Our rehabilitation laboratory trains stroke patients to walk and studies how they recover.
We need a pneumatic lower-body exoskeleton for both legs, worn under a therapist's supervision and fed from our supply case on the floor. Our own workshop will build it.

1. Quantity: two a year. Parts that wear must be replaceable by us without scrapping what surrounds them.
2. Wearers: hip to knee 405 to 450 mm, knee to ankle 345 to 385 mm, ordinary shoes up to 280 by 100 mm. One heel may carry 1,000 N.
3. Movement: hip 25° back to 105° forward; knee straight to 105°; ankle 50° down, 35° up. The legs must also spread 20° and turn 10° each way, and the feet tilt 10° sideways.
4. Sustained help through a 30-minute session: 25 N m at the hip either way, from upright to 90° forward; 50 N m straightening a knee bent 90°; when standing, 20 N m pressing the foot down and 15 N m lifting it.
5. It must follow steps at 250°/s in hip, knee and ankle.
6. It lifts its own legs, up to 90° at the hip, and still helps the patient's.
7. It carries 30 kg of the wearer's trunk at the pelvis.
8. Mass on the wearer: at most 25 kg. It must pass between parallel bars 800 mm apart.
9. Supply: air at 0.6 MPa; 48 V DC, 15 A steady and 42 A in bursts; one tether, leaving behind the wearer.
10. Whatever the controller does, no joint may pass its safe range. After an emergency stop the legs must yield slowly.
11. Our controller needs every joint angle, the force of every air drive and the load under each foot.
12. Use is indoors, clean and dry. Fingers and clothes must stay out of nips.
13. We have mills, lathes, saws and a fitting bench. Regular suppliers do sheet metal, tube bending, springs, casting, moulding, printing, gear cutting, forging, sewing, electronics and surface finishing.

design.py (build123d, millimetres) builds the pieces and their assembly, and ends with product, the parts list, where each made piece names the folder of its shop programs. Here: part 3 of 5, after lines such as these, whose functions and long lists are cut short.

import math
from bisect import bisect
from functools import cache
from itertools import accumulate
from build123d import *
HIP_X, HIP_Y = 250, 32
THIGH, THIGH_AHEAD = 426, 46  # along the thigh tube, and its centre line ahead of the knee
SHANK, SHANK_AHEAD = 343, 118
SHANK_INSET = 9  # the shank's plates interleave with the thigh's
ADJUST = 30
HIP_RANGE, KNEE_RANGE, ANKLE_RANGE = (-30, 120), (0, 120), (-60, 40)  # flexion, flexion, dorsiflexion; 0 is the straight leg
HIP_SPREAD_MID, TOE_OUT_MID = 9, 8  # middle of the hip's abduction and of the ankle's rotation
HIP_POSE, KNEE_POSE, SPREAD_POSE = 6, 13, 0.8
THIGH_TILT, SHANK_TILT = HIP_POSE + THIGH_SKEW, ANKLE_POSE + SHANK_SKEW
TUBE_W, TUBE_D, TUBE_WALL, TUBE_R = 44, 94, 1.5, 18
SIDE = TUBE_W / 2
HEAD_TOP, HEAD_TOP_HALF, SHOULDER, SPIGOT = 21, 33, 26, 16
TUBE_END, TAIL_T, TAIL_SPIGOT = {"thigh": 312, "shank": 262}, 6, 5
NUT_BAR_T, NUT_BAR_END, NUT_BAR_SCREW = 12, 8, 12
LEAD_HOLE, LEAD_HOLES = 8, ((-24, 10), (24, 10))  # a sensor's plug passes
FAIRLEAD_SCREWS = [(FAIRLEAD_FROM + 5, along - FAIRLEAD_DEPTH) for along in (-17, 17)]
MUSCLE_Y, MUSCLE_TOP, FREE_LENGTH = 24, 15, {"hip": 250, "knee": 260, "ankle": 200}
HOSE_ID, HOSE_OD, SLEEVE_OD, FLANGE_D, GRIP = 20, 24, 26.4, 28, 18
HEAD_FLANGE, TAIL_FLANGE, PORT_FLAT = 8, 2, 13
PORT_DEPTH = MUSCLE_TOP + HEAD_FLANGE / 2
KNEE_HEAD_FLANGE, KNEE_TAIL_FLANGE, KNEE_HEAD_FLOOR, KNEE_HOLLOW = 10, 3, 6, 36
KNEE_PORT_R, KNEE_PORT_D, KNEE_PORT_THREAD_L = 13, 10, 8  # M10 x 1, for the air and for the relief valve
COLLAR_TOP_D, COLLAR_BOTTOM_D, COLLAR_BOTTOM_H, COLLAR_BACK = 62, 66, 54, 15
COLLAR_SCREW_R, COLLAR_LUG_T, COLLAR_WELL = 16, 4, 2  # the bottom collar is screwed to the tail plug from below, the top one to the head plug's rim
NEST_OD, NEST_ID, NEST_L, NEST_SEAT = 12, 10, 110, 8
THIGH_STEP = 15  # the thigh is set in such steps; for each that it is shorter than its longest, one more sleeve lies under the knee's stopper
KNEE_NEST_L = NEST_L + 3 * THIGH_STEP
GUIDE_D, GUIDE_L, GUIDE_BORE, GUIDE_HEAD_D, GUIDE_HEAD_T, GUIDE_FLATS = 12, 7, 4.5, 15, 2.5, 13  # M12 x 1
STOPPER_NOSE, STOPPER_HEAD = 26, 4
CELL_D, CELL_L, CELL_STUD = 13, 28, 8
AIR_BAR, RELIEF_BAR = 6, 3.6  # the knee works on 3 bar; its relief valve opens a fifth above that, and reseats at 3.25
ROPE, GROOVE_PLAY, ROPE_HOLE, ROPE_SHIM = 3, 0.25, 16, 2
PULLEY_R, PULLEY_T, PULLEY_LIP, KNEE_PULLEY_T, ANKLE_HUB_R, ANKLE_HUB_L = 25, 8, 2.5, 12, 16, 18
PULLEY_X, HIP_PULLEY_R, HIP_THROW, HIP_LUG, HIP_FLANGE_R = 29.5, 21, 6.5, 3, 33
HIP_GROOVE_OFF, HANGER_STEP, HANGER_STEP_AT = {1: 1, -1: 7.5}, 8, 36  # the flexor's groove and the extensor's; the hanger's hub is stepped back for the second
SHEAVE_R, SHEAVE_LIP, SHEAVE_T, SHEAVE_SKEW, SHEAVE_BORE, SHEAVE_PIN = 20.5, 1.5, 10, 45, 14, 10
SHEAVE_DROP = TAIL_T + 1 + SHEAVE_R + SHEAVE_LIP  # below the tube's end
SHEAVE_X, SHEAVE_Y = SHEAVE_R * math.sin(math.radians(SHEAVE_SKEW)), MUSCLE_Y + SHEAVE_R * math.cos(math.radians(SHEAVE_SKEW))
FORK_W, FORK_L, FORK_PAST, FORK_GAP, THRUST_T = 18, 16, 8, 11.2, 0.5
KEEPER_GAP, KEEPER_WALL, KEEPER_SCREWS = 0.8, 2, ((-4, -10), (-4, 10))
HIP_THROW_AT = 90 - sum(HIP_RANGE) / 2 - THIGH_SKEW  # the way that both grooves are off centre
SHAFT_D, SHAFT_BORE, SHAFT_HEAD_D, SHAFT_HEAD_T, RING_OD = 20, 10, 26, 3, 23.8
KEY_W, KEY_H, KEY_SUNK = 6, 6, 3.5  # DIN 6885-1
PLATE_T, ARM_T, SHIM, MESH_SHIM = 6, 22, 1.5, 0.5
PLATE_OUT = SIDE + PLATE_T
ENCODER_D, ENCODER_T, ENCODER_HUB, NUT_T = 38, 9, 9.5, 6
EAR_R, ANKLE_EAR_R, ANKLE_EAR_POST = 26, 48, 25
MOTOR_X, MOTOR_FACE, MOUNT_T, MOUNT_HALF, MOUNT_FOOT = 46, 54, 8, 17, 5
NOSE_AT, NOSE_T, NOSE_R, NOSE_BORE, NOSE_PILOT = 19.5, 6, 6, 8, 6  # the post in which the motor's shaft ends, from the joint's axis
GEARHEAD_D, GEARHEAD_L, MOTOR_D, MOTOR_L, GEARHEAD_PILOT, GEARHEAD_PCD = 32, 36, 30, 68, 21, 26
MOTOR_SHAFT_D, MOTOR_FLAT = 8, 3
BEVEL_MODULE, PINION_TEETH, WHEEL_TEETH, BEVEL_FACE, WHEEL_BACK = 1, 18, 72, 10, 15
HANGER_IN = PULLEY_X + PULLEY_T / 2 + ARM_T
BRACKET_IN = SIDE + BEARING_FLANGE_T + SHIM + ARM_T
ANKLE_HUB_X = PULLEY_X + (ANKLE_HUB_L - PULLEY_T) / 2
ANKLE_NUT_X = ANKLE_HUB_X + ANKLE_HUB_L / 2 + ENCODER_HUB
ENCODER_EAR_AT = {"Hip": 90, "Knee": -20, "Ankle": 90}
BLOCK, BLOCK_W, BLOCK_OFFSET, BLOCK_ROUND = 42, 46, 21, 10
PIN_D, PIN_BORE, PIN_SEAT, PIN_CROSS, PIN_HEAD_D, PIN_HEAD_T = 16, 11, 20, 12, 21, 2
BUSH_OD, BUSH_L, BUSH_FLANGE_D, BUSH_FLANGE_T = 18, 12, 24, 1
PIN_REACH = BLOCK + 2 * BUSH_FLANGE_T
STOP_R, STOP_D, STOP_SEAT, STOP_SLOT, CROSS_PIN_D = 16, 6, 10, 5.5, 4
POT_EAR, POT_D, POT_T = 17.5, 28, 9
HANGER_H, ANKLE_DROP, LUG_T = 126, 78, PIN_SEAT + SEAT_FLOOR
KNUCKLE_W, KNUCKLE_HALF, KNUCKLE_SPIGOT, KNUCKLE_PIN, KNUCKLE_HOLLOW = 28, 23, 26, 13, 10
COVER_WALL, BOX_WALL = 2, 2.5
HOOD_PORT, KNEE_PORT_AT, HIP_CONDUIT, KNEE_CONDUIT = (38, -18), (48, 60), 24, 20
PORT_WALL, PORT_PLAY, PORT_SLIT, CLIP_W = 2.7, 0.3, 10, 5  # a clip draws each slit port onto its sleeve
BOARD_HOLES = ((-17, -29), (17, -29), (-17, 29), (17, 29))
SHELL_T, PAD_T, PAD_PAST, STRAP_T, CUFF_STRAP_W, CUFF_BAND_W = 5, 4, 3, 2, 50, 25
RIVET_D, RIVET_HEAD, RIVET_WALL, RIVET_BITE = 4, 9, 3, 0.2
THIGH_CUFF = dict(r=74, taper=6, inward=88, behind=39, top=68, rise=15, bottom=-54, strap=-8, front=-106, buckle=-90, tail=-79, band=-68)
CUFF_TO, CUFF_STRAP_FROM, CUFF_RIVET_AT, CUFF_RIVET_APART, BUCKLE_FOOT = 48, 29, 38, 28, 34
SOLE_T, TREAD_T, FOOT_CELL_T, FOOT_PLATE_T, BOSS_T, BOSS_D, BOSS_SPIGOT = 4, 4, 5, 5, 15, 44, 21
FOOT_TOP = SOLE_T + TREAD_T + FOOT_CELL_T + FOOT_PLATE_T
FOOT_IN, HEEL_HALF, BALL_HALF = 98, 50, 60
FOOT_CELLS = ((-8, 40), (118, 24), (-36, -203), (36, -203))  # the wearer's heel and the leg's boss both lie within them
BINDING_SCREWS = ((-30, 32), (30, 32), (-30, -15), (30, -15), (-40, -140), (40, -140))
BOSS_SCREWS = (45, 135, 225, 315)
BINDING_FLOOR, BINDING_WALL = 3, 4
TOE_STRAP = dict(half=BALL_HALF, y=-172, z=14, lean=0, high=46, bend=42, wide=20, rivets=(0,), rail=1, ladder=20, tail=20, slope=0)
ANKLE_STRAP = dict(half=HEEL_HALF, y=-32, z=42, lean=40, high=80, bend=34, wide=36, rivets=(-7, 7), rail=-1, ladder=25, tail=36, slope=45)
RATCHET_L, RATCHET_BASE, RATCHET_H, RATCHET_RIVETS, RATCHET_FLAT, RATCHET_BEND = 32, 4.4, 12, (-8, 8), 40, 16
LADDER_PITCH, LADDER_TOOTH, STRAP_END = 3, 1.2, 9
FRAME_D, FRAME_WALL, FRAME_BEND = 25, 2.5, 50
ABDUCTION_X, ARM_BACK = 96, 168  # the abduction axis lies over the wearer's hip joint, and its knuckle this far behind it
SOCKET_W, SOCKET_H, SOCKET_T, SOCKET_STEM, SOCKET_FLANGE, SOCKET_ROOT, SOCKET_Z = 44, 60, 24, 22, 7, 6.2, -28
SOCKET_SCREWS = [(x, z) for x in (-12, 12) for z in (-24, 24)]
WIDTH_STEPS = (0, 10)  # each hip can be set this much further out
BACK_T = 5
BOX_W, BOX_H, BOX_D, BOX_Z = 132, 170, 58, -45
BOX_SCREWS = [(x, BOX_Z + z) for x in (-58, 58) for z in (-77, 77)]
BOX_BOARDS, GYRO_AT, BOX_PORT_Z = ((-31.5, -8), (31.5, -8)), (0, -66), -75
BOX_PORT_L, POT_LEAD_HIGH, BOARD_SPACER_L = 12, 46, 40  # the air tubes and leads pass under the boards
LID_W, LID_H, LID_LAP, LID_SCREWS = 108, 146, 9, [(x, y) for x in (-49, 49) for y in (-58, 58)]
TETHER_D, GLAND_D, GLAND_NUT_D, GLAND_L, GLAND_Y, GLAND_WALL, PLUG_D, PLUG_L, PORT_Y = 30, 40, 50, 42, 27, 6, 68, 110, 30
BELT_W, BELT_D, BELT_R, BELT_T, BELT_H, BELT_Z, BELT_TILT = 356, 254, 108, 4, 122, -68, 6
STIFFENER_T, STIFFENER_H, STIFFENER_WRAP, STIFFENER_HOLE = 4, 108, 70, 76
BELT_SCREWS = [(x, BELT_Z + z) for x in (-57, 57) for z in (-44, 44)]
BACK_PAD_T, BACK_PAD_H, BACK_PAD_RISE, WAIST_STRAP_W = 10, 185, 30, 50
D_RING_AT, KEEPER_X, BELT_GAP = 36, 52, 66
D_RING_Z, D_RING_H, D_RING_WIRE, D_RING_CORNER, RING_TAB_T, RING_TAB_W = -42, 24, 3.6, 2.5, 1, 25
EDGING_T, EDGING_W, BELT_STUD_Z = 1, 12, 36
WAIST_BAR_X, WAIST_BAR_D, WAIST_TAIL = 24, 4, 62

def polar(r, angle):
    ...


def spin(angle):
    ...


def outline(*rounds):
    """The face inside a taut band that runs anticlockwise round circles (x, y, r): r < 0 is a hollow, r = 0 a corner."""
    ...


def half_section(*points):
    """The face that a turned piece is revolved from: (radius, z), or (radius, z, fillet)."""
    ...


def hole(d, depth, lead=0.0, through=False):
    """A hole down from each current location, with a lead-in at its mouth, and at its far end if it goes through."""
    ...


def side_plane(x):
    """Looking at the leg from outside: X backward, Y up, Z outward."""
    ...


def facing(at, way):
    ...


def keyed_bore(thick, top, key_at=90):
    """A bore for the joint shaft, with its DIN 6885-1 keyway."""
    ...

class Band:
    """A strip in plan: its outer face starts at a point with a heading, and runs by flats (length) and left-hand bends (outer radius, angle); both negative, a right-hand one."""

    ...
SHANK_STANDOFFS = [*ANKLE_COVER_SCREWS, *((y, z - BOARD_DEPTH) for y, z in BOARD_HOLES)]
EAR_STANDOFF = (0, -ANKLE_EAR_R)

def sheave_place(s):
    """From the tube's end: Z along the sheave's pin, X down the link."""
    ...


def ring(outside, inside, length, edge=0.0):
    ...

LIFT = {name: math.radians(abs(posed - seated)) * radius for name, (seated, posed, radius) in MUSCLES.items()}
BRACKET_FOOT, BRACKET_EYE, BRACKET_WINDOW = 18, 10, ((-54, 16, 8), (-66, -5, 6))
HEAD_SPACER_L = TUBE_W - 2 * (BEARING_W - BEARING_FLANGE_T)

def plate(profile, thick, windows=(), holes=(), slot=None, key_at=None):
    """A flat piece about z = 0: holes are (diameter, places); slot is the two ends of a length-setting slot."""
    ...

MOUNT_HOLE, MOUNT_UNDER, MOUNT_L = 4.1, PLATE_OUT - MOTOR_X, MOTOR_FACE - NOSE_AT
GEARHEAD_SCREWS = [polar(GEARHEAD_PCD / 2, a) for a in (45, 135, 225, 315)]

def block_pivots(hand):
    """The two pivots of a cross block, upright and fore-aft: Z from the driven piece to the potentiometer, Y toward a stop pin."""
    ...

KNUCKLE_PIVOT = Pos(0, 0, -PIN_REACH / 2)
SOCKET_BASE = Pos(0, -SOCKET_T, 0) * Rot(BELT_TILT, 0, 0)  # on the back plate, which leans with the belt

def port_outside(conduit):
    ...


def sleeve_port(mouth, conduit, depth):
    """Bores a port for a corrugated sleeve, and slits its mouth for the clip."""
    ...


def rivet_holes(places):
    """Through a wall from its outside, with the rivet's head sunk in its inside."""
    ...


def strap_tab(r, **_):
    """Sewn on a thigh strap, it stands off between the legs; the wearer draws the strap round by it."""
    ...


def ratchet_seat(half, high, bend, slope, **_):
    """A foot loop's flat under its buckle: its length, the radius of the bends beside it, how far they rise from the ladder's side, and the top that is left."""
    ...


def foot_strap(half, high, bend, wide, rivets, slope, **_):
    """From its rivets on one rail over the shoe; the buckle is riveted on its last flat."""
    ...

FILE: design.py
def foot_ladder(half, high, bend, rivets, ladder, tail, slope, **_):
    """From its rivets on the other rail through the buckle; its tail lies over the strap."""
    t, lift, (flat, round_, rise, _) = STRAP_T, STRAP_T + RATCHET_BASE, ratchet_seat(half, high, bend, slope)
    path = [STRAP_END + high - rise + lift / math.cos(math.radians(slope)), (round_ + t, 90 - slope), flat - lift * math.tan(math.radians(slope)), (round_ + t + lift, 45), tail]
    return Band((half + t, -STRAP_END), 90, path, t, ladder, 6, [(0, STRAP_END, z, RIVET_D) for z in rivets])


BELT_FLAT, BELT_SIDE, LINING_R = BELT_W - 2 * BELT_R, BELT_D - 2 * BELT_R, BELT_R - BELT_T
RING_LOOP_R = D_RING_WIRE / 2 + 0.1 + RING_TAB_T
BANDS = {
    "Strap tab": strap_tab(**THIGH_CUFF),
    "Toe strap": foot_strap(**TOE_STRAP), "Ankle strap": foot_strap(**ANKLE_STRAP),
    "Toe ladder": foot_ladder(**TOE_STRAP), "Ankle ladder": foot_ladder(**ANKLE_STRAP),
    "Belt": Band((BELT_GAP / 2, -BELT_D / 2), 0, [(BELT_FLAT - BELT_GAP) / 2, (BELT_R, 90), BELT_SIDE, (BELT_R, 90), BELT_FLAT, (BELT_R, 90), BELT_SIDE, (BELT_R, 90), (BELT_FLAT - BELT_GAP) / 2], BELT_T, BELT_H,
                 holes=[(1, D_RING_AT, BELT_STUD_Z, RIVET_D), (7, 90 - D_RING_AT, BELT_STUD_Z, RIVET_D), *((4, BELT_FLAT / 2 + x, z - BELT_Z, 5.5) for x, z in BELT_SCREWS)]),
    "Ring tab": Band((-16, -RING_LOOP_R), 0, [16, (RING_LOOP_R, 240), 1.5, (-2, -60), 9], RING_TAB_T, RING_TAB_W),
    "Belt edging": Band((BELT_GAP / 2, -BELT_D / 2 - EDGING_T), 0, [(BELT_FLAT - BELT_GAP) / 2, (BELT_R + EDGING_T, 90), BELT_SIDE, (BELT_R + EDGING_T, 65), 4], EDGING_T, EDGING_W),
    "Waist strap": Band((WAIST_BAR_X + WAIST_TAIL, -BELT_D / 2 - STRAP_T - WAIST_BAR_D), 180,
                        [WAIST_TAIL, (-WAIST_BAR_D / 2, -180), BELT_FLAT / 2 - WAIST_BAR_X, (BELT_R + STRAP_T, 90), BELT_SIDE, (BELT_R + STRAP_T, 55), 10], STRAP_T, WAIST_STRAP_W, 5),
    "Belt stiffener": Band(tuple(Vector(BELT_FLAT / 2, BELT_SIDE / 2) + Vector(polar(LINING_R, 90 - STIFFENER_WRAP)) - Vector(polar(14, 180 - STIFFENER_WRAP)))[:2], 180 - STIFFENER_WRAP,
                           [14, (LINING_R, STIFFENER_WRAP), BELT_FLAT, (LINING_R, STIFFENER_WRAP), 14], STIFFENER_T, STIFFENER_H, 12,
                           [*((2, BELT_FLAT / 2 + x, z - BELT_Z, 5.5) for x, z in BELT_SCREWS),
                            (2, BELT_FLAT / 2, 0, STIFFENER_HOLE)]),
    "Back pad": Band((BELT_FLAT / 2 + LINING_R - STIFFENER_T, -BELT_SIDE / 2), 90,
                     [BELT_SIDE, (LINING_R - STIFFENER_T, 90), BELT_FLAT, (LINING_R - STIFFENER_T, 90), BELT_SIDE], BACK_PAD_T, BACK_PAD_H, 22,
                     [(2, BELT_FLAT / 2 + x, z - BELT_Z - BACK_PAD_RISE, 12) for x, z in BELT_SCREWS]),
}


def make_strap_tab():
    return BANDS["Strap tab"].solid()


def make_toe_strap():
    return BANDS["Toe strap"].solid()


def make_ankle_strap():
    return BANDS["Ankle strap"].solid()


def make_belt():
    return BANDS["Belt"].solid()


def make_belt_edging():
    """Tape sewn along the belt's upper and lower edge, from the front to the back plate."""
    return BANDS["Belt edging"].solid()


def make_ring_tab():
    """Webbing, folded round a D-ring's bar and bar-tacked to the belt through both legs."""
    return BANDS["Ring tab"].solid()


def make_belt_stiffener():
    """The belt is clamped between it and the back plate; it wraps the wearer's pelvis, and takes the hips' torque into it: 65 MPa at 17 N m a side, 240 at one hip's peak."""
    return BANDS["Belt stiffener"].solid()


def make_waist_strap():
    """Sewn to the belt at its rear end, it doubles back round a bar of the buckle; a pull on its tail cinches the belt."""
    return BANDS["Waist strap"].solid()


def make_back_pad():
    return BANDS["Back pad"].solid()


# ---- Foot. Origin on the shoe's centre line, level with the ankle's upright pivot; the toe toward -y.

def footprint(inset=0.0, outrigger=False):
    side = lambda s: [(s * (HEEL_HALF + 200), -60, -200), (s * (BALL_HALF - 100), -150, 100), (s * (BALL_HALF - 42), -195, 42)]
    outer = side(1)[::-1]
    if outrigger:
        outer = [*outer[:2], (HEEL_HALF + 45, -75, -44), (FOOT_IN, 0, BOSS_D / 2 + 1), (*FOOT_CELLS[1], 12)]
    return outline(*((x, y, r - inset) for x, y, r in [(0, 15, HEEL_HALF), *side(-1), *outer]))


FOOT_WINDOWS = [outline((0, -16, 23), (0, -108, 32)), outline((0, -178, 28), (0, -206, 16))]
TREAD_WINDOWS = [outline((0, -12, 30), (0, -140, 40)), outline((52, 18, 18), (84, 10, 14)), outline((0, -202, 12), (0, -208, 12))]
BOSS_PLACES = [Vector(FOOT_IN, 0) + Vector(polar(STOP_R, a - TOE_OUT_MID)) for a in BOSS_SCREWS]


def make_foot_plate():
    return plate(footprint(outrigger=True), FOOT_PLATE_T, FOOT_WINDOWS, [(4, [*FOOT_CELLS, *BINDING_SCREWS]), (5.5, [(p.X, p.Y) for p in BOSS_PLACES]), (BOSS_SPIGOT, [(FOOT_IN, 0)])])


def make_tread_plate():
    """1000 N on the rim of its heel or toe bends it to 150 MPa."""
    return plate(footprint(outrigger=True), TREAD_T, TREAD_WINDOWS, [(4.5, FOOT_CELLS)])


def make_sole():
    return plate(footprint(-1, outrigger=True), SOLE_T, TREAD_WINDOWS, [(10, FOOT_CELLS)])


FOOT_STRAPS = {"Toe": TOE_STRAP, "Ankle": ANKLE_STRAP}


def strap_halves(name):
    """The place of a foot loop's strap on the binding and of its ladder, each with those of its rivets in the rail."""
    size = FOOT_STRAPS[name]
    plan = Pos(0, size["y"], size["z"]) * Rot(90 + size["lean"], 0, 0)
    halves = {" strap": plan * Rot(0, 90 + 90 * size["rail"], 0), " ladder": plan * Rot(0, 90 - 90 * size["rail"], 0)}
    return [(half, [half * place for place in BANDS[name + kind].hole_places()[:len(size["rivets"])]]) for kind, half in halves.items()]


def make_binding():
    """A tray for an ordinary shoe, with side rails and a heel loop."""
    with BuildPart() as binding:
        extrude(footprint(), 96)
        extrude(Pos(0, 0, BINDING_FLOOR) * footprint(BINDING_WALL), 96, mode=Mode.SUBTRACT)
        rails = outline((-245, -1, 0), (75, -1, 0), (75, 96, 0), (38, 64, 30), (-28, 40, 18), (-84, 70, -44), (-178, 10, 14), (-214, 24, -16), (-245, 8, 0))
        extrude(side_plane(0) * rails, BALL_HALF + 2, both=True, mode=Mode.INTERSECT)
        extrude(side_plane(0) * outline((14, 24, 12), (80, 12, 0), (80, 70, 0), (36, 48, 16)), BALL_HALF, both=True, mode=Mode.SUBTRACT)
        extrude(FOOT_WINDOWS, BINDING_FLOOR, mode=Mode.SUBTRACT)
        with Locations(*[(x, y, BINDING_FLOOR) for x, y in BINDING_SCREWS]):
            CounterSinkHole(2.25, 4.6, BINDING_FLOOR, 90)
        with Locations(*sorted({(s * x, y, 1.2) for x, y in FOOT_CELLS if x < BALL_HALF for s in (-1, 1)})):
            hole(6, 1.2)  # room for the tips of the force cells' screws, on either foot
        rivet_holes([place * Pos(0, 0, -STRAP_T) for name in FOOT_STRAPS for side in strap_halves(name) for place in side[1]])
    return binding.part


# ---- Pelvis

ARM_OUT = HIP_X - HANGER_IN + ARM_T / 2 - ABDUCTION_X
FRAME_REACH = (ARM_BACK - KNUCKLE_HALF, ARM_OUT - KNUCKLE_HALF)
REAR_KNUCKLE = Location(Plane((-ARM_OUT, ARM_BACK, 0), x_dir=(0, 0, 1), z_dir=(0, 1, 0)))  # from the front one
FRAME_PINS = [Pos(0, -KNUCKLE_HALF) * end * facing((FRAME_D / 2, KNUCKLE_HALF + KNUCKLE_PIN, 0), (1, 0, 0)) for end in (Location(), REAR_KNUCKLE)]


def make_pelvis_tube():
    """From the hanger's knuckle back, and inward to the knuckle behind the wearer."""
    back, inward = FRAME_REACH
    with BuildPart() as tube:
        with BuildLine() as path:
            FilletPolyline((0, 0), (0, back), (-inward, back), radius=FRAME_BEND)
        with BuildSketch(Plane.XZ):
            Circle(FRAME_D / 2)
            Circle(FRAME_D / 2 - FRAME_WALL, mode=Mode.SUBTRACT)
        sweep(path=path.line)
        with Locations(*[place * Pos(0, 0, 1) for place in FRAME_PINS]):
            hole(5, FRAME_D + 2)
    return tube.part


BOX_STANDOFFS = [(x + dx, z + dz) for x, z in BOX_BOARDS for dx, dz in BOARD_HOLES]
GYRO_SCREWS = [(GYRO_AT[0] + s * 16, GYRO_AT[1]) for s in (-1, 1)]

def make_back_plate():
    """Carries the belt, and a frame socket on each wing."""
    x, top, low, wing, high = BOX_W / 2, BOX_Z + BOX_H / 2, BOX_Z - BOX_H / 2, ABDUCTION_X + WIDTH_STEPS[-1] + SOCKET_W / 2, SOCKET_H / 2 + 2
    half = lambda s: [(s * (x - 8), low + 8, 8), (s * (x + 31), SOCKET_Z - high - 34, -30), (s * (wing - 8), SOCKET_Z - high + 8, 8), (s * (wing - 8), SOCKET_Z + high - 8, 8),
                      (s * (x + 21), SOCKET_Z + high + 22, -20), (s * (x - 8), top - 8, 8)]
    windows = [outline((s * 27, -24, 9), (s * 27, 10, 9)) for s in (-1, 1)] + [outline((-28, -102, 16), (28, -102, 16))]
    sockets = [(s * (ABDUCTION_X + out + dx), SOCKET_Z + dz) for s in (-1, 1) for out in WIDTH_STEPS for dx, dz in SOCKET_SCREWS]
    return plate(outline(*half(1), *half(-1)[::-1]), BACK_T, windows, [(5, sockets + BELT_SCREWS), (3, BOX_SCREWS + BOX_STANDOFFS + GYRO_SCREWS)])


BOX_MOUTHS = [facing((s * (BOX_W / 2 + BOX_PORT_L), BOX_PORT_Z - BOX_Z, PORT_Y), (s, 0, 0)) for s in (-1, 1)]


def make_junction_box():
    """Surrounds the pelvis boards and the gyro; the tether enters below, and a branch leaves each side. Z points away from the back plate."""
    w = BOX_WALL
    with BuildPart() as box:
        with BuildSketch():
            RectangleRounded(BOX_W, BOX_H, 9)
        extrude(amount=BOX_D)
        fillet(box.edges().group_by(Axis.Z)[-1], 8)
        with Locations(*BOX_MOUTHS):
            Cylinder(port_outside(HIP_CONDUIT) / 2, BOX_PORT_L + 2, align=(Align.CENTER, Align.CENTER, Align.MAX))
        with BuildPart(mode=Mode.SUBTRACT) as room:
            with BuildSketch():
                RectangleRounded(BOX_W - 2 * w, BOX_H - 2 * w, 9 - w)
            extrude(amount=BOX_D - w)
            fillet(room.edges().group_by(Axis.Z)[-1], 8 - w)
        with BuildSketch(Plane.XY.offset(BOX_D)):
            RectangleRounded(LID_W - 2 * LID_LAP, LID_H - 2 * LID_LAP, 6)
        extrude(amount=-w, mode=Mode.SUBTRACT)
        with Locations(*[(x, y, BOX_D) for x, y in LID_SCREWS]):
            Cylinder(3.5, 12, align=(Align.CENTER, Align.CENTER, Align.MAX))
            hole(2.3, 12)
        posts = [(x, z - BOX_Z, 0) for x, z in BOX_SCREWS]
        with Locations(*posts):
            Cylinder(6.2, BOX_D - 8, align=(Align.CENTER, Align.CENTER, Align.MIN))
        with Locations(*[(x, y, BOX_D) for x, y, _ in posts]):
            hole(3.4, BOX_D)
            hole(6.2, BOX_D - 4)
        for mouth in BOX_MOUTHS:
            sleeve_port(mouth, HIP_CONDUIT, BOX_PORT_L + 4)
        with Locations(*[facing((s * BOX_W / 2, -BOX_Z, POT_LEAD_HIGH), (s, 0, 0)) for s in (-1, 1)]):
            hole(LEAD_HOLE, w)
        with Locations(facing((0, -BOX_H / 2, GLAND_Y), (0, -1, 0))):
            Cylinder(GLAND_NUT_D / 2 - 2, GLAND_WALL, align=(Align.CENTER, Align.CENTER, Align.MAX))
            hole(GLAND_D + 0.4, GLAND_WALL)
    return box.part


def make_box_lid():
    """With it off, the air lines and the plugs are reached."""
    with BuildPart() as lid:
        with BuildSketch():
            RectangleRounded(LID_W, LID_H, 10)
        extrude(amount=BOX_WALL)
        with Locations(*[(x, y, BOX_WALL) for x, y in LID_SCREWS]):
            hole(3.2, BOX_WALL)
    return lid.part


def make_belt_keeper():
    """A webbing loop that holds the waist strap on the belt."""
    with BuildPart() as keeper:
        Box(18, WAIST_STRAP_W + 14, STRAP_T, align=(Align.CENTER, Align.CENTER, Align.MIN))
    return keeper.part


def make_belt_tongue():
    """Lies behind the belt's two ends, and closes them with hook-and-loop tape."""
    with BuildPart() as tongue:
        with BuildSketch():
            RectangleRounded(BELT_FLAT - 4, BELT_H - 4, 12)
        extrude(amount=4)
    return tongue.part


# ---- Bought pieces

def socket_recess(across, depth, top):
    with Locations((0, 0, top)):
        add(Solid.extrude(Face(Wire.make_polygon([polar(across / math.sqrt(3), 60 * k) for k in range(6)])), (0, 0, -depth)), mode=Mode.SUBTRACT)


KEY_SIZE = {3: 2.5, 4: 3, 5: 4, 6: 5}


@cache
def cap_screw(d, length):
    """ISO 4762"""
    head = {3: 5.5, 4: 7, 5: 8.5, 6: 10}[d] / 2
    with BuildPart() as screw:
        revolve(half_section((0, -length), (0.38 * d, -length), (d / 2, 0.12 * d - length), (d / 2, 0), (head, 0), (head, 0.9 * d), (head - 0.1 * d, d), (0, d)), Axis.Z)
        socket_recess(KEY_SIZE[d], 0.55 * d, d)
    return screw.part


@cache
def button_screw(d, length):
    """ISO 7380"""
    head, high = {3: 5.7, 4: 7.6, 5: 9.5, 6: 10.5}[d] / 2, 0.55 * d
    with BuildPart() as screw:
        revolve(half_section((0, -length), (0.38 * d, -length), (d / 2, 0.12 * d - length), (d / 2, 0), (head, 0), (head, 0.15 * high), (0.8 * head, 0.62 * high), (0.42 * head, high), (0, high)), Axis.Z)
        socket_recess(KEY_SIZE[d] * 0.8, 0.6 * high, high)
    return screw.part


def hexagon_bolt(d, length, across=13, high=5.3):
    """ISO 4017"""
    r, corner = across / 2, across / math.sqrt(3)
    with BuildPart() as bolt:
        revolve(half_section((0, -length), (0.42 * d, -length), (d / 2, 0.08 * d - length), (d / 2, 0), (r, 0), (corner + 0.1, 0.8), (corner + 0.1, high - 0.8), (r, high), (0, high)), Axis.Z)
        with BuildSketch():
            RegularPolygon(corner, 6)
        extrude(amount=length, both=True, mode=Mode.INTERSECT)
    return bolt.part


@cache
def countersunk_screw(d, length):
    """ISO 10642"""
    with BuildPart() as screw:
        revolve(half_section((0, -length), (0.4 * d, -length), (d / 2, 0.1 * d - length), (d / 2, -0.62 * d), (1.12 * d, 0), (0, 0)), Axis.Z)
        socket_recess(KEY_SIZE[d] * 0.8, 0.4 * d, 0)
    return screw.part


@cache
def tapping_screw(d, length):
    head, high = 0.945 * d, 0.83 * d
    with BuildPart() as screw:
        revolve(half_section((0, -length), (0.1 * d, -length), (d / 2, 0.8 * d - length), (d / 2, 0), (head, 0), (head, 0.55 * high), (0.66 * head, high), (0, high)), Axis.Z)
        socket_recess(0.6 * d, 0.5 * high, high)
    return screw.part


@cache
def dowel(d, length):
    """ISO 2338, or hardened to ISO 8734"""
    with BuildPart() as pin:
        revolve(half_section((0, 0), (0.4 * d, 0), (d / 2, 0.1 * d), (d / 2, length - 0.1 * d), (0.4 * d, length), (0, length)), Axis.Z)
    return pin.part


def turned(*points):
    with BuildPart() as part:
        revolve(half_section(*points), Axis.Z)
    return part.part


def spring_pin():
    """ISO 8750, as it sits in its hole."""
    r = CROSS_PIN_D / 2 + 0.01
    return turned((1.2, 0), (r - 0.2, 0), (r, 1), (r, ARM_T - 1), (r - 0.2, ARM_T), (1.2, ARM_T))


def parallel_key(length, square=False):
    with BuildPart() as key:
        with BuildSketch():
            Rectangle(length, KEY_W) if square else SlotOverall(length, KEY_W)
        extrude(amount=KEY_H)
    return key.part


def bearing_outer(outside, wide, flange_d, flange_t):
    """The flange's inner face at z = 0, the ring below it."""
    low, land = flange_t - wide, outside / 2 - 1.6
    return turned((RING_OD / 2 + 0.1, low + 0.3), (land, low + 0.3), (land, low), (outside / 2, low), (outside / 2, 0), (flange_d / 2, 0), (flange_d / 2, flange_t),
                  (land, flange_t), (land, flange_t - 0.3), (RING_OD / 2 + 0.1, flange_t - 0.3))


def bearing_inner(outside, wide, flange_d, flange_t):
    return turned((SHAFT_D / 2, flange_t - wide), (RING_OD / 2, flange_t - wide), (RING_OD / 2, flange_t), (SHAFT_D / 2, flange_t))


def lock_nut():
    """KM4, M20 x 1"""
    with BuildPart() as nut:
        revolve(half_section((SHAFT_D / 2, 0), (16, 0), (16, 3.5), (13, NUT_T), (SHAFT_D / 2, NUT_T)), Axis.Z)
        with PolarLocations(16, 4):
            Box(4, 4, 2 * NUT_T, mode=Mode.SUBTRACT)
    return nut.part


def encoder_case(ear=EAR_R, raised=0, screw=4):
    """Its tether, an arm on +X, is screwed down."""
    with BuildPart() as case:
        add(turned((12.1, 0.5), (ENCODER_D / 2, 0.5), (ENCODER_D / 2, ENCODER_T - 0.5), (12.1, ENCODER_T - 0.5)))
        extrude(Pos(0, 0, raised) * outline((ENCODER_D / 2 + 3, 0, 4.5), (ear, 0, 4.5)), 2)
        with Locations((ear, 0, raised + 2)):
            hole(screw + 0.2, 2)
    return case.part


def encoder_hub():
    return turned((SHAFT_D / 2, ENCODER_T - ENCODER_HUB), (RING_OD / 2, ENCODER_T - ENCODER_HUB), (RING_OD / 2, ENCODER_T), (SHAFT_D / 2, ENCODER_T))


MOTOR_END, MOTOR_TAB_T, MOTOR_PLUG_L = GEARHEAD_L + MOTOR_L, 0.8, 8
MOTOR_TABS = {"hip": ((-8, 2.8), (0, 2.8), (8, 4.8)), "knee": ((-8, 2.8), (8, 4.8))}  # the pins of the hip motor's Hall sensors are left out


def gearmotor(joint):
    """The gearhead's face at z = 0, the motor below it."""
    bore = MOTOR_SHAFT_D / 2 + 0.05
    with BuildPart() as case:
        revolve(half_section((bore, 4), (GEARHEAD_PILOT / 2 - 0.02, 4), (GEARHEAD_PILOT / 2 - 0.02, 0), (GEARHEAD_D / 2, 0), (GEARHEAD_D / 2, -GEARHEAD_L), (MOTOR_D / 2, -GEARHEAD_L),
                             (MOTOR_D / 2, 1 - MOTOR_END), (MOTOR_D / 2 - 1, -MOTOR_END), (0, -MOTOR_END), (0, -14), (bore, -14)), Axis.Z)
        with Locations(*GEARHEAD_SCREWS):
            hole(3, 5)
        for x, wide in MOTOR_TABS[joint]:
            with Locations((x, 0, -MOTOR_END - 2)):
                Box(MOTOR_TAB_T, wide, 4)
    return case.part


def motor_plug(joint):
    """The tabs differ in width, so it goes on one way only."""
    with BuildPart() as plug:
        with BuildSketch():
            RectangleRounded(22, 8, 2)
        extrude(amount=-MOTOR_PLUG_L)
        for x, wide in MOTOR_TABS[joint]:
            with Locations((x, 0, 0)):
                Box(MOTOR_TAB_T - 0.06, wide, 9, mode=Mode.SUBTRACT)
    return plug.part


def gearmotor_shaft():
    shoulder, pilot = MOUNT_L - NOSE_T - 0.5, NOSE_PILOT / 2 - 0.01
    with BuildPart() as shaft:
        revolve(half_section((0, -13.95), (MOTOR_SHAFT_D / 2, -13.95), (MOTOR_SHAFT_D / 2, shoulder), (pilot, shoulder), (pilot, MOUNT_L - 0.4), (pilot - 0.4, MOUNT_L), (0, MOUNT_L)), Axis.Z)
        with Locations((0, MOTOR_FLAT, 6)):
            Box(MOTOR_SHAFT_D, 2, MOUNT_L, align=(Align.CENTER, Align.MIN, Align.MIN), mode=Mode.SUBTRACT)
    return shaft.part


def bevel_teeth(teeth, mate, hub):
    """A straight bevel gear with its apex at the origin and a tooth on +Y; hub is the rest of its half section, from the back to the front."""
    m, cone = BEVEL_MODULE, math.atan2(teeth, mate)
    reach = m * math.hypot(teeth, mate) / 2
    inner, virtual = 1 - BEVEL_FACE / reach, m * teeth / 2 / math.cos(cone)
    base, involute = virtual * math.cos(math.radians(20)), lambda a: math.tan(a) - a
    half = lambda r: (math.pi * m / 4 - 0.06) / virtual + involute(math.radians(20)) - involute(math.acos(min(base / r, 1)))
    on_back = lambda t, h: Vector(t, reach * math.sin(cone) + h * math.cos(cone), reach * math.cos(cone) - h * math.sin(cone))
    flank = [(r * math.sin(half(r)), r * math.cos(half(r)) - virtual) for r in (virtual + m * h for h in (-1.5, -0.6, 0.2, 1))]
    outer = [on_back(t, h) for t, h in flank] + [on_back(-t, h) for t, h in flank[::-1]]
    tooth = Solid.make_loft([Wire.make_polygon([p * f for p in outer]) for f in (inner + 0.005, 0.995)], ruled=True)
    rim = [(p.Y, p.Z) for p in (on_back(0, -1.25 * m) * inner, on_back(0, -1.25 * m), on_back(0, -2.6 * m))]
    add(Solid.revolve(half_section(*rim, *hub), 360, Axis.Z))
    with PolarLocations(0, teeth):
        add(tooth)


def bevel_wheel():
    hub_end = PLATE_OUT + ENCODER_T + MESH_SHIM - MOTOR_X
    with BuildPart() as wheel:
        bevel_teeth(WHEEL_TEETH, PINION_TEETH, [(18, 13), (16, WHEEL_BACK), (0, WHEEL_BACK), (0, hub_end), (15, hub_end), (15, 9), (24, 9)])
        keyed_bore(WHEEL_BACK - hub_end, WHEEL_BACK)
    return wheel.part


PINION_BACK, PINION_SET = 45, 41


def bevel_pinion():
    with BuildPart() as pinion:
        bevel_teeth(PINION_TEETH, WHEEL_TEETH, [(8, 37.2), (8, PINION_BACK), (0, PINION_BACK), (0, 26.5)])
        with BuildSketch():
            Circle(MOTOR_SHAFT_D / 2)
            with Locations((0, MOTOR_FLAT + 1)):
                Rectangle(MOTOR_SHAFT_D, 2, mode=Mode.SUBTRACT)
        extrude(amount=PINION_BACK, mode=Mode.SUBTRACT)
        with Locations(facing((0, 9, PINION_SET), (0, 1, 0))):
            hole(3, 8)
    return pinion.part


def set_screw():
    """ISO 4026 M3 x 5"""
    with BuildPart() as screw:
        revolve(half_section((0, -5), (1.15, -5), (1.5, -4.64), (1.5, 0), (0, 0)), Axis.Z)
        socket_recess(1.5, 1.95, 0)
    return screw.part


def load_cell():
    """Its stud points down from z = 0."""
    with BuildPart() as cell:
        revolve(half_section((0, -CELL_STUD), (3, -CELL_STUD), (3, 0), (CELL_D / 2, 0), (CELL_D / 2, CELL_L), (3, CELL_L), (3, CELL_L - 10), (0, CELL_L - 10)), Axis.Z)
    return cell.part


ELBOW_OUT, ELBOW_REACH = 15, 14


def air_elbow(thread, thread_l, tube, bore, body):
    """Swivel push-in elbow; its mouth points to +X."""
    r = body / 2
    with BuildPart() as elbow:
        revolve(half_section((0, -thread_l), (thread / 2, -thread_l), (thread / 2, 0), (thread / 2 + 1, 0), (thread / 2 + 1, 3), (r, 3.5), (r, ELBOW_OUT + r), (0, ELBOW_OUT + r)), Axis.Z)
        with Locations(facing((0, 0, ELBOW_OUT), (1, 0, 0))):
            Cylinder(r - 0.2, ELBOW_REACH, align=(Align.CENTER, Align.CENTER, Align.MIN))
        with Locations(facing((ELBOW_REACH, 0, ELBOW_OUT), (1, 0, 0))):
            hole(tube, 9)
            hole(bore, ELBOW_REACH + 0.4 * bore)
        with Locations((0, 0, ELBOW_OUT + 0.6 * bore)):
            hole(bore, ELBOW_OUT + thread_l + bore)
        socket_recess(3, 2, ELBOW_OUT + r)
    return elbow.part


def relief_valve():
    """Its seat and spring are shut inside; it blows through the holes in its cap."""
    with BuildPart() as valve:
        revolve(half_section((0, -6), (KNEE_PORT_D / 2, -6), (KNEE_PORT_D / 2, 0), (6, 0), (6, 22), (5, 24), (0, 24)), Axis.Z)
        with Locations(*[spin(90 * k) * facing((6, 0, 16), (1, 0, 0)) for k in range(4)]):
            hole(4, 2)
    return valve.part


def sleeve_clip(conduit):
    outside = port_outside(conduit)
    with BuildPart() as clip:
        add(ring(outside + 1.6, outside, CLIP_W))
        with Locations((outside / 2 + 0.3, 0, 0)):
            Box(4, 6, CLIP_W, align=(Align.MIN, Align.CENTER, Align.MIN))
    return clip.part


def flanged_bush():
    """Its flange stands on z = 0."""
    return turned((PIN_D / 2 + 0.02, BUSH_FLANGE_T), (BUSH_FLANGE_D / 2, BUSH_FLANGE_T), (BUSH_FLANGE_D / 2, 0), (BUSH_OD / 2, 0), (BUSH_OD / 2, BUSH_FLANGE_T - BUSH_L), (PIN_D / 2 + 0.02, BUSH_FLANGE_T - BUSH_L))


def potentiometer():
    room = BUSH_FLANGE_D / 2 + 0.2
    with BuildPart() as case:
        add(turned((room, 0), (POT_D / 2, 0), (POT_D / 2, POT_T), (0, POT_T), (0, POT_T - 0.6), (5.05, POT_T - 0.6), (5.05, 3.5), (room, 3.5)))
        for s in (-1, 1):
            extrude(outline((0, s * (room + 3.6), 3.5), (0, s * POT_EAR, 3.5)), 2)
        with Locations((0, -POT_EAR, 2), (0, POT_EAR, 2)):
            hole(3.2, 2)
    return case.part


def potentiometer_rotor():
    with BuildPart() as rotor:
        with BuildSketch(Plane.XY.offset(3.5)):
            Circle(5)
            with BuildSketch(mode=Mode.SUBTRACT):
                Circle(3)
                with Locations((3, 0)):
                    Rectangle(2, 8, mode=Mode.SUBTRACT)
        extrude(amount=POT_T - 4.15)
    return rotor.part


def ladder_strap(name):
    """Its saw teeth slip under the pawl toward the tail, and hold the other way; one stands at the buckle's middle."""
    band = BANDS[name + " ladder"]
    lengths = [math.radians(run[1]) * run[0] if isinstance(run, tuple) else run for run in band.path]
    starts = [0, *accumulate(lengths)]
    caught = starts[3] - RATCHET_L / 2 - 1
    tooth = Face(Wire.make_polygon([(0, 0.3), (0, -LADDER_TOOTH), (0.4, -LADDER_TOOTH), (LADDER_PITCH - 0.2, 0.3)]))
    spots = [s for k in range(-14, 30) if 2 * STRAP_END < (s := caught + k * LADDER_PITCH) < starts[-1] - 9]
    places = [band.place(k := bisect(starts, s) - 1, (s - starts[k]) / lengths[k]) for s in spots]
    with BuildPart() as ladder:
        add(band.solid())
        extrude([place * tooth for place in places], band.wide / 2 - 2, both=True)
    return ladder.part


def buckle_frame(wide):
    """Riveted on the strap, which lies below z = 0. The ladder slides over its base toward -X, between its cheeks."""
    with BuildPart() as frame:
        cheek = outline((-RATCHET_L / 2, 0, 0), (RATCHET_L / 2, 0, 0), (RATCHET_L / 2 - 4, RATCHET_H - 4, 4), (6 - RATCHET_L / 2, RATCHET_H - 4, 4))
        extrude(Plane.XZ * cheek, wide / 2 + 2.5, both=True)
        with Locations((0, 0, RATCHET_BASE)):
            Box(RATCHET_L, wide + 0.6, RATCHET_H, align=(Align.CENTER, Align.CENTER, Align.MIN), mode=Mode.SUBTRACT)
        rivet_holes([facing((x, 0, 0), (0, 0, -1)) for x in RATCHET_RIVETS])
    return frame.part


def buckle_lever(wide):
    """The sprung pawl lies against a tooth's steep face; its button lifts it."""
    root = RATCHET_BASE + STRAP_T + 0.2
    under = root + LADDER_TOOTH + 0.4
    with BuildPart() as lever:
        with BuildSketch(Plane.XY.offset(under)):
            RectangleRounded(22, wide + 0.6, 6)
        extrude(amount=8)
        fillet(lever.edges().group_by(Axis.Z)[-1], 3.5)
        extrude(Plane.XZ * outline((0, root, 0), (0.5, root, 0), (2.6, under, 0), (0, under, 0)), wide / 2 - 2, both=True)
    return lever.part


def cam_buckle():
    """Bridges a cuff's strap, which lies on z = 0; its two feet are riveted to the shell."""
    wide = CUFF_STRAP_W + 1
    with BuildPart() as buckle:
        with BuildSketch():
            RectangleRounded(14, 2 * BUCKLE_FOOT + 14, 5)
        extrude(amount=STRAP_T)
        with BuildSketch():
            RectangleRounded(20, wide + 6, 2)
        extrude(amount=8)
        fillet(buckle.edges().group_by(Axis.Z)[-1], 1.5)
        Box(20, wide, 2 * STRAP_T, mode=Mode.SUBTRACT)
        with Locations(*[(0, s * BUCKLE_FOOT, STRAP_T) for s in (-1, 1)]):
            hole(RIVET_D, STRAP_T)
    return buckle.part


def waist_buckle():
    """Lies on the belt at z = 0. At each end a strap goes round a bar, and its tail leaves under a bridge that nips it."""
    tail = 2 * STRAP_T + WAIST_BAR_D
    with BuildPart() as buckle:
        with BuildSketch():
            RectangleRounded(BELT_GAP + 8, WAIST_STRAP_W + 12, 6)
        extrude(amount=tail + 3)
        fillet(buckle.edges().group_by(Axis.Z)[-1], 2)
        for s in (-1, 1):
            with Locations((s * (WAIST_BAR_X + 6), 0, 0)):
                Box(24, WAIST_STRAP_W + 1, 2 * (tail - RIVET_BITE), mode=Mode.SUBTRACT)
            with Locations((s * WAIST_BAR_X, 0, 0)):
                Box(12, WAIST_STRAP_W + 1, 4 * tail, mode=Mode.SUBTRACT)
            with Locations(facing((s * WAIST_BAR_X, 0, tail / 2), (0, 1, 0))):
                Cylinder(WAIST_BAR_D / 2, WAIST_STRAP_W + 2)
            with Locations((2, s * (WAIST_STRAP_W / 2 - 1), 0)):
                Box(18, 4, 4 * tail, mode=Mode.SUBTRACT)
    return buckle.part


def d_ring():
    """For 25 mm webbing; its bar lies on the x axis."""
    half = RING_TAB_W / 2 + D_RING_CORNER
    with BuildPart() as ring_:
        with BuildLine() as wire:
            FilletPolyline((-half, 0), (-half, -D_RING_H), (half, -D_RING_H), (half, 0), radius=[D_RING_CORNER, half - 1, half - 1, D_RING_CORNER], close=True)
        with BuildSketch(Plane.YZ):
            Circle(D_RING_WIRE / 2)
        sweep(path=wire.line)
    return ring_.part


def gyro():
    with BuildPart() as unit:
        Box(40, 22, 3, align=(Align.CENTER, Align.CENTER, Align.MIN))
        Box(24, 22, 12, align=(Align.CENTER, Align.CENTER, Align.MIN))
        with Locations((-16, 0, 3), (16, 0, 3)):
            hole(3.4, 3)
    return unit.part


def tether_gland():
    """The panel's outer face at z = 0; its thread goes in through the wall."""
    bore, r = TETHER_D / 2, GLAND_NUT_D / 2
    return turned((bore, GLAND_L), (r - 6, GLAND_L), (r - 2, GLAND_L - 8), (r - 2, 7), (r, 7), (r, 0), (GLAND_D / 2, 0), (GLAND_D / 2, -14), (bore, -14))


def tether_plug():
    r = PLUG_D / 2
    return turned((0, 0), (r, 0), (r, 36), (r - 4, 40), (r - 4, 70), (TETHER_D / 2 + 4, PLUG_L), (0, PLUG_L))


def hex_spacer():
    """M3 male-female spacer, standing on z = 0."""
    with BuildPart() as spacer:
        with BuildSketch():
            RegularPolygon(2.75, 6, major_radius=False)
        extrude(amount=BOARD_SPACER_L)
        Cylinder(1.5, 5, align=(Align.CENTER, Align.CENTER, Align.MAX))
        with Locations((0, 0, BOARD_SPACER_L)):
            hole(3, 6)
    return spacer.part


def rivet_stem():
    """The inner half of a double-cap rivet; its head bears on z = 0."""
    return turned((0, -1), (RIVET_HEAD / 2 - 1, -1), (RIVET_HEAD / 2, -0.4), (RIVET_HEAD / 2, 0), (1.5, 0), (1.5, 4.2), (1.1, 4.6), (0, 4.6))


def rivet_cap():
    return turned((0, 1.6), (2.5, 1.4), (RIVET_HEAD / 2, 0.5), (RIVET_HEAD / 2, 0), (RIVET_D / 2, 0), (RIVET_D / 2, -3.5), (1.48, -3.5), (1.48, 0), (0, 0))


def grommet():
    r = LEAD_HOLE / 2 + 0.05
    return turned((1.2, 0.8), (r + 0.7, 0.8), (r + 0.7, 0), (r, 0), (r, -PLATE_T), (1.2, -PLATE_T))


# ---- Where everything goes

PLACES, BODIES = {}, {"pelvis": []}
JOINS, JOINTS, STOPS, COUPLES, SPRINGS, DRIVES, FLOWS, ORDER = [], [], [], [], [], [], [], []
X, Y, Z = Vector(1, 0, 0), Vector(0, 1, 0), Vector(0, 0, 1)
FLIP = Rot(180, 0, 0)


def join(how, base, *copies):
    JOINS.extend([copy, base, how] for copy in copies)


class Side:
    """Fits pieces on the left, or at the mirrored places on the right, and notes the steps of assembly."""

    def __init__(self, name):
        self.name, self.sign = name, 1 if name == "Left" else -1
        self.foot_raised = {self("hip"): -45, self("knee"): 45}

    def __call__(self, part):
        return part if part == "pelvis" else f"{self.name.lower()} {part}"

    def mirrored(self, v):
        return Vector(self.sign * v.X, v.Y, v.Z)

    def point(self, place, *at):
        return [round(v, 4) for v in self.mirrored((place * Pos(*at)).position if at else place.position)]

    def way(self, place, way=Z):
        return [round(v, 7) for v in self.mirrored((place * Pos(way)).position - place.position).normalized()]

    def fit(self, piece, body, place, about="YZ"):
        """about: the plane in which the piece is its own mirror image, or that of its twin."""
        if self.sign < 0:
            own = Plane(place)
            place = Location(Plane(self.mirrored(own.origin), x_dir=self.mirrored(own.x_dir) * (-1 if about == "YZ" else 1), z_dir=self.mirrored(own.z_dir) * (-1 if about == "XY" else 1)))
        PLACES.setdefault(piece, []).append(place)
        copy = f"{piece}-{len(PLACES[piece])}"
        BODIES.setdefault(self(body), []).append(copy)
        return copy

    def step(self, steps, copies, place, way=Z, travel=40):
        steps.append({"put": copies, "from": self.way(place, way), "travel": travel})

    def put(self, steps, piece, body, place, way=Z, travel=40, about="YZ"):
        """Fits one copy, which comes along its own way."""
        copy = self.fit(piece, body, place, about)
        self.step(steps, [copy], place, way, travel)
        return copy

    def put_all(self, steps, piece, body, places, way=Z, travel=40, about="YZ"):
        copies = [self.fit(piece, body, place, about) for place in places]
        self.step(steps, copies, places[0], way, travel)
        return copies

    def group(self, name):
        """A unit that is built aside: its steps, and the name by which it is put."""
        ORDER.append({"group": self(name), "steps": []})
        return ORDER[-1]["steps"], ["@" + self(name)]

    def joint(self, name, kind, on, moves, place, way, span=None, **more):
        axis = [v * (self.sign if kind == "hinge" else 1) for v in self.way(place, way)]
        JOINTS.append({"name": self(name), "type": kind, "on": self(on), "moves": self(moves), "at": self.point(place), "axis": axis, **({"range": list(span)} if span else {}), **more})
        return self(name)


class Pose:
    """The frames of one leg as it stands."""

    def __init__(self, toe_out, height=0):
        self.pelvis = Pos(ABDUCTION_X, HIP_Y, height)
        self.hip_block = self.pelvis * Rot(0, -SPREAD_POSE, 0) * Pos(ARM_OUT, 0, 0)
        self.hanger = self.hip_block * KNUCKLE_PIVOT * Pos(HANGER_IN - ARM_T / 2, 0, -HANGER_H)
        self.thigh = self.hanger * Rot(-THIGH_TILT, 0, 0)
        self.thigh_link = self.thigh * spin(180)
        self.knee = self.thigh * Pos(0, THIGH_AHEAD, -THIGH)
        self.knee_shaft = self.knee * Rot(THIGH_TILT + SHANK_TILT, 0, 0)
        self.horn = self.knee_shaft * Pos(-SHANK_INSET, 0, 0)
        self.shank = self.horn * Pos(0, -SHANK_AHEAD, -SHANK)
        self.shank_link = self.shank * FLIP
        self.bracket = self.shank * Rot(-SHANK_TILT, 0, 0)
        self.ankle_block = self.bracket * Pos(ARM_T / 2 - BRACKET_IN, 0, -ANKLE_DROP) * Rot(0, SPREAD_POSE, 0) * Pos(BLOCK_OFFSET / 2, 0, 0)
        self.foot = self.ankle_block * block_pivots(-1)[0] * spin(toe_out) * Pos(-FOOT_IN, 0, -FOOT_TOP - BOSS_T)


FRAME_Z = -Pose(0).foot.position.Z
SOCKET = Pos(ABDUCTION_X, HIP_Y + ARM_BACK - PIN_REACH / 2, FRAME_Z)
BACK = SOCKET * SOCKET_BASE * Pos(-ABDUCTION_X, 0, -SOCKET_Z)
BACK_FACE = BACK * Location(Plane((0, 0, 0), x_dir=-X, z_dir=Y))  # the back plate's rear face
BOX = BACK_FACE * Pos(0, BOX_Z)
BELT = BACK * Pos(0, -BACK_T - BELT_D / 2, BELT_Z)


KNEE_ELBOW_AT = 45


def build_muscle(s, name, body, top, joint, rate):
    """One muscle, vented and at its full length, hanging below the top of its head plug. rate: its stopper's lift in mm for a degree of the joint."""
    big = name == "knee extensor"
    kind = lambda piece: "Knee " + piece.lower() if big else piece
    flange, tail_t, free = *((KNEE_HEAD_FLANGE, KNEE_TAIL_FLANGE) if big else (HEAD_FLANGE, TAIL_FLANGE)), FREE_LENGTH[joint]
    head = top * Pos(0, 0, -flange)
    tail = head * Pos(0, 0, -free - 2 * GRIP)
    floor, nest_at, nest_l = tail * Pos(0, 0, GUIDE_L - tail_t + (ADJUST if big else ROPE_SHIM)), tail * Pos(0, 0, GRIP - NEST_SEAT), KNEE_NEST_L if big else NEST_L
    steps, unit = s.group(name)
    tail_plug = s.put(steps, kind("Tail plug"), body, tail)
    nest = s.put(steps, kind("Nested tube"), body, nest_at)
    cap = s.put(steps, "Tube cap", body, nest_at * Pos(0, 0, nest_l))
    hose = s.put(steps, "Ankle muscle hose" if joint == "ankle" else kind("Muscle hose"), body, tail, travel=nest_l + 30)
    sleeves = [s.put(steps, kind("Crimp sleeve"), body, place, travel=free + 3 * GRIP) for place in (tail, head * Pos(0, 0, -GRIP))]
    head_plug = s.put(steps, kind("Head plug"), body, head, about="XZ")
    s.put(steps, kind("Load cell"), body, top)
    stopper = s.put(steps, kind("Stopper"), name + " stopper", floor * Pos(0, 0, LIFT[name]), -Z, nest_l)
    spring = s.put(steps, name.capitalize() + " spring", body, floor, -Z, nest_l)
    packing = [s.put(steps, "Rope sleeve", body, floor * Pos(0, 0, -THIGH_STEP * (k + 1)), -Z, nest_l) for k in range(big * ADJUST // THIGH_STEP)]
    if not big:
        packing.append(s.put(steps, "Rope shim", body, floor * Pos(0, 0, -ROPE_SHIM), -Z))
    guide = s.put(steps, "Rope guide", body, tail * Pos(0, 0, -tail_t), -Z)
    join("glue", tail_plug, guide)  # medium thread-locker, which a spanner on the guide's flats still breaks
    for below, above in zip([guide, *packing[::-1]], packing[::-1]):
        join("glue", below, above)  # a removable glue dot on its end face, clear of the rope
    join("glue", nest, tail_plug, cap)
    join("crimp", hose, tail_plug, head_plug, *sleeves)
    if big:
        s.put(steps, "Bottom collar", body, tail, -Z, 60)
        s.put_all(steps, "Button screw M3x10", body, [tail * Pos(k * COLLAR_SCREW_R, 0, -tail_t - COLLAR_LUG_T) * FLIP for k in (-1, 1)])
        s.put(steps, "Top collar", body, head, travel=80)
        for k in (-1, 1):
            s.put(steps, "Button screw M3x8", body, head * facing((0, k * (COLLAR_TOP_D / 2 - COLLAR_WELL), flange / 2), (0, k, 0)))
        s.put(steps, "Relief valve", body, top * Pos(-KNEE_PORT_R, 0))
        s.put(steps, "Knee air elbow", body, top * Pos(KNEE_PORT_R, 0) * spin(KNEE_ELBOW_AT), about="XZ")
    inlet = s.point(top, KNEE_PORT_R, 0, 5) if big else s.point(top, -PORT_FLAT - 5, 0, -HEAD_FLANGE / 2)
    FLOWS.append({"of": "air", "bar": RELIEF_BAR if big else AIR_BAR, "in": inlet, "out": s.point(head, 0, 0, -GRIP - 20), "bore": 5 if big else 2.5})
    low, high = {"hip": HIP_RANGE, "knee": KNEE_RANGE, "ankle": ANKLE_RANGE}[joint]
    travel = (high - low) * abs(rate)
    slide = s.joint(name + " stopper", "slide", body, name + " stopper", floor, Z, (-LIFT[name], travel - LIFT[name]))
    COUPLES.append({"follows": slide, "drive": s(joint), "ratio": rate, "cable": True})
    SPRINGS.append({"copy": spring, "from": [s(body), s.point(floor)], "to": [s(name + " stopper"), s.point(floor, 0, 0, LIFT[name] + STOPPER_NOSE)]})
    return unit, hose, stopper


def put_bearing(s, steps, housing, body, shaft_body, place, kind="Bearing"):
    rings = [s.fit(kind + " outer ring", body, place), s.fit(kind + " inner ring", shaft_body, place)]
    s.step(steps, rings, place)
    join("press", housing, rings[0])


def put_peg(s, steps, base, body, place, piece, pad_at=None):
    """A dowel that stands on place; with its pad, a hard stop. The pad takes a knock; under the joint's full torque it flattens, and the dowel bears."""
    peg = s.put(steps, piece, body, place)
    join("press", base, peg)
    if pad_at is not None:
        join("glue", peg, s.put(steps, "Stop pad", body, place * Pos(0, 0, pad_at)))
    return peg


def put_clip(s, steps, port, body, mouth, piece):
    join("clamp", port, s.put(steps, piece, body, mouth * Pos(0, 0, -CLIP_W - 1), travel=10, about="XZ"))


def groove_centre(body, k):
    """In a link: the centre of the groove for its front (k = 1) or rear rope."""
    if body == "shank":
        return Vector(PULLEY_X, 0, 0)
    return Vector(PULLEY_X + HIP_GROOVE_OFF[k], *polar(HIP_THROW, 180 - HIP_THROW_AT - THIGH_TILT))


GROOVE_R = {"thigh": HIP_PULLEY_R, "shank": PULLEY_R}


def rope_run(body, k):
    """In a link: where that rope leaves the sheave, and where it meets the pulley."""
    return Vector(2 * SHEAVE_X, k * (2 * SHEAVE_Y - MUSCLE_Y), -TUBE_END[body] - SHEAVE_DROP), groove_centre(body, k) + Y * k * GROOVE_R[body]

def build_link(s, body, link, joint, shaft_body, muscles, elbow_turns):
    """A tube with its head, its two muscles and their tensioners. muscles: name and rate of the front one, then of the rear one."""
    thigh, end = body == "thigh", link * Pos(0, 0, -TUBE_END[body])
    units = [build_muscle(s, name, body, link * Pos(0, k * MUSCLE_Y, -MUSCLE_TOP), joint, rate) for k, (name, rate) in zip((1, -1), muscles)]
    sheaves = []
    for k, (name, _) in zip((1, -1), muscles):
        steps, unit = s.group(name + " sheave")
        at = end * sheave_place(k)
        sheave = s.put(steps, "Sheave", name + " sheave", at)
        join("press", sheave, s.put(steps, "Needle bearing", name + " sheave", at * Pos(0, 0, -SHEAVE_T / 2)))
        for face in (at, at * FLIP):
            s.put(steps, "Thrust washer", name + " sheave", face * Pos(0, 0, SHEAVE_T / 2))
        s.joint(name + " sheave", "hinge", body, name + " sheave", at, Z)  # an idler, which its rope turns
        sheaves.append((unit, at, k))
    steps, tail = s.group(body + " tail")
    plate = s.put(steps, "Tensioner plate", body, end, about="XZ")
    s.put(steps, "Nut bar" if thigh else "Shank nut bar", body, end, about="XZ")
    s.put_all(steps, "Cap screw M4x12", body, [end * facing((k * NUT_BAR_SCREW, 0, -TAIL_T), -Z) for k in (-1, 1)], travel=60)
    for unit, at, k in sheaves:
        s.step(steps, unit, link, -Z, 60)
        join("press", plate, s.put(steps, "Hard dowel 10x18", body, at * Pos(0, 0, -FORK_W / 2), -Z))
    s.put(steps, "Sheave guard", body, end, -Z, 60, "XZ")
    s.put_all(steps, "Cap screw M3x8", body, [end * facing((x, y, -TAIL_T - 3), -Z) for x, y in KEEPER_SCREWS], travel=60)
    steps, unit = s.group(body + " link")
    tube = s.put(steps, f"{s.name} thigh tube" if thigh else "Shank tube", body, link, about="XZ")
    join("press", tube, *s.put_all(steps, "Standoff", body, [link * side_plane(SIDE - TUBE_WALL) * Pos(*at) for at in (FAIRLEAD_SCREWS if thigh else SHANK_STANDOFFS)]))
    if not thigh:
        join("press", tube, s.put(steps, "Long standoff", body, link * side_plane(SIDE - TUBE_WALL) * Pos(*EAR_STANDOFF)))
    head = s.put(steps, "Joint head", body, link, about="XZ")
    join("glue", tube, head)
    put_bearing(s, steps, head, body, shaft_body, link * facing(-X * SIDE, -X))
    s.put(steps, "Head spacer", shaft_body, link * side_plane(-HEAD_SPACER_L / 2), travel=60)
    put_bearing(s, steps, head, body, shaft_body, link * facing(X * SIDE, X))
    for muscle, *_ in units:
        s.step(steps, muscle, link, -Z, TUBE_END[body] + 30)
    if thigh:
        s.put(steps, "Muscle bracket", body, link * spin(180) * side_plane(0), Y, 60, "XY")
    s.put_all(steps, "Button screw M6x35" if thigh else "Cap screw M6x16", body, [link * Pos(0, k * MUSCLE_Y, HEAD_TOP + thigh * BRACKET_FOOT) for k in (-1, 1)])
    s.step(steps, tail, link, -Z, 110)
    s.put_all(steps, "Air elbow", body, [link * spin(180) * side_plane(PORT_FLAT) * Pos(-k * MUSCLE_Y, -PORT_DEPTH) * spin(turn) for k, turn in zip((1, -1), elbow_turns)], about="XZ")
    return steps, unit, head, units


def put_key(s, steps, body, shaft, middle, length):
    """The ankle pulley's key has square ends, so that it bears along the whole hub."""
    s.put(steps, "Square key" if middle == ANKLE_HUB_X else f"Key 6x6x{length}", body, shaft * Location(Plane((0, SHAFT_D / 2 - KEY_SUNK, middle), x_dir=Z, z_dir=Y)), travel=8)


ANKLE_EAR_RAISED = SIDE - TUBE_WALL + ANKLE_EAR_POST + ENCODER_T - ANKLE_NUT_X


def put_encoder(s, steps, joint, body, shaft_body, place):
    place, ankle = place * spin(ENCODER_EAR_AT[joint]), joint == "Ankle"
    s.step(steps, [s.fit("Ankle encoder" if ankle else "Encoder", body, place, "XZ"), s.fit("Encoder hub", shaft_body, place)], place, travel=50)
    s.put(steps, "Button screw M3x8" if ankle else "Button screw M4x6", body, place * (Pos(ANKLE_EAR_R, 0, ANKLE_EAR_RAISED + 2) if ankle else Pos(EAR_R, 0, 2)))


def build_gearmotor(s, joint, body, apex, wheel):
    """apex: where the bevel pair's axes cross, Z along the motor, Y outward."""
    toward = (wheel.inverse() * apex * Pos(Z)).position
    pitches = (math.degrees(math.atan2(toward.Y, toward.X)) - 90) * WHEEL_TEETH / 360
    phase = (pitches % 1 - 0.5) * 360 / PINION_TEETH
    face, pinion_at, rotor = apex * Pos(0, 0, MOTOR_FACE) * Rot(0, 180, 0), apex * spin(phase), joint + " pinion"
    steps, unit = s.group(joint + " motor")
    kind = lambda piece: "Hip " + piece.lower() if joint == "hip" else piece
    motor = [s.fit(kind("Gearmotor"), body, face, "XZ"), s.fit(kind("Gearmotor shaft"), rotor, face * spin(-phase))]
    s.step(steps, motor, face, -Z)
    join("press", motor[0], s.put(steps, kind("Motor plug"), body, face * Pos(0, 0, -MOTOR_END), -Z, about="XZ"))
    pinion = s.put(steps, "Bevel pinion", rotor, pinion_at, -Z)
    s.put(steps, "Set screw M3x5", rotor, pinion_at * facing((0, MOTOR_FLAT + 5, PINION_SET), Y), travel=10)
    mount = s.put(steps, "Motor mount", body, face)
    join("press", mount, s.put(steps, "Nose bush", body, face * Pos(0, 0, MOUNT_L - NOSE_T)))
    s.put_all(steps, "Cap screw M3x12", body, [face * Pos(x, y, MOUNT_T) for x, y in GEARHEAD_SCREWS])
    s.joint(rotor, "hinge", body, rotor, apex, Z)
    return unit, face, motor, pinion
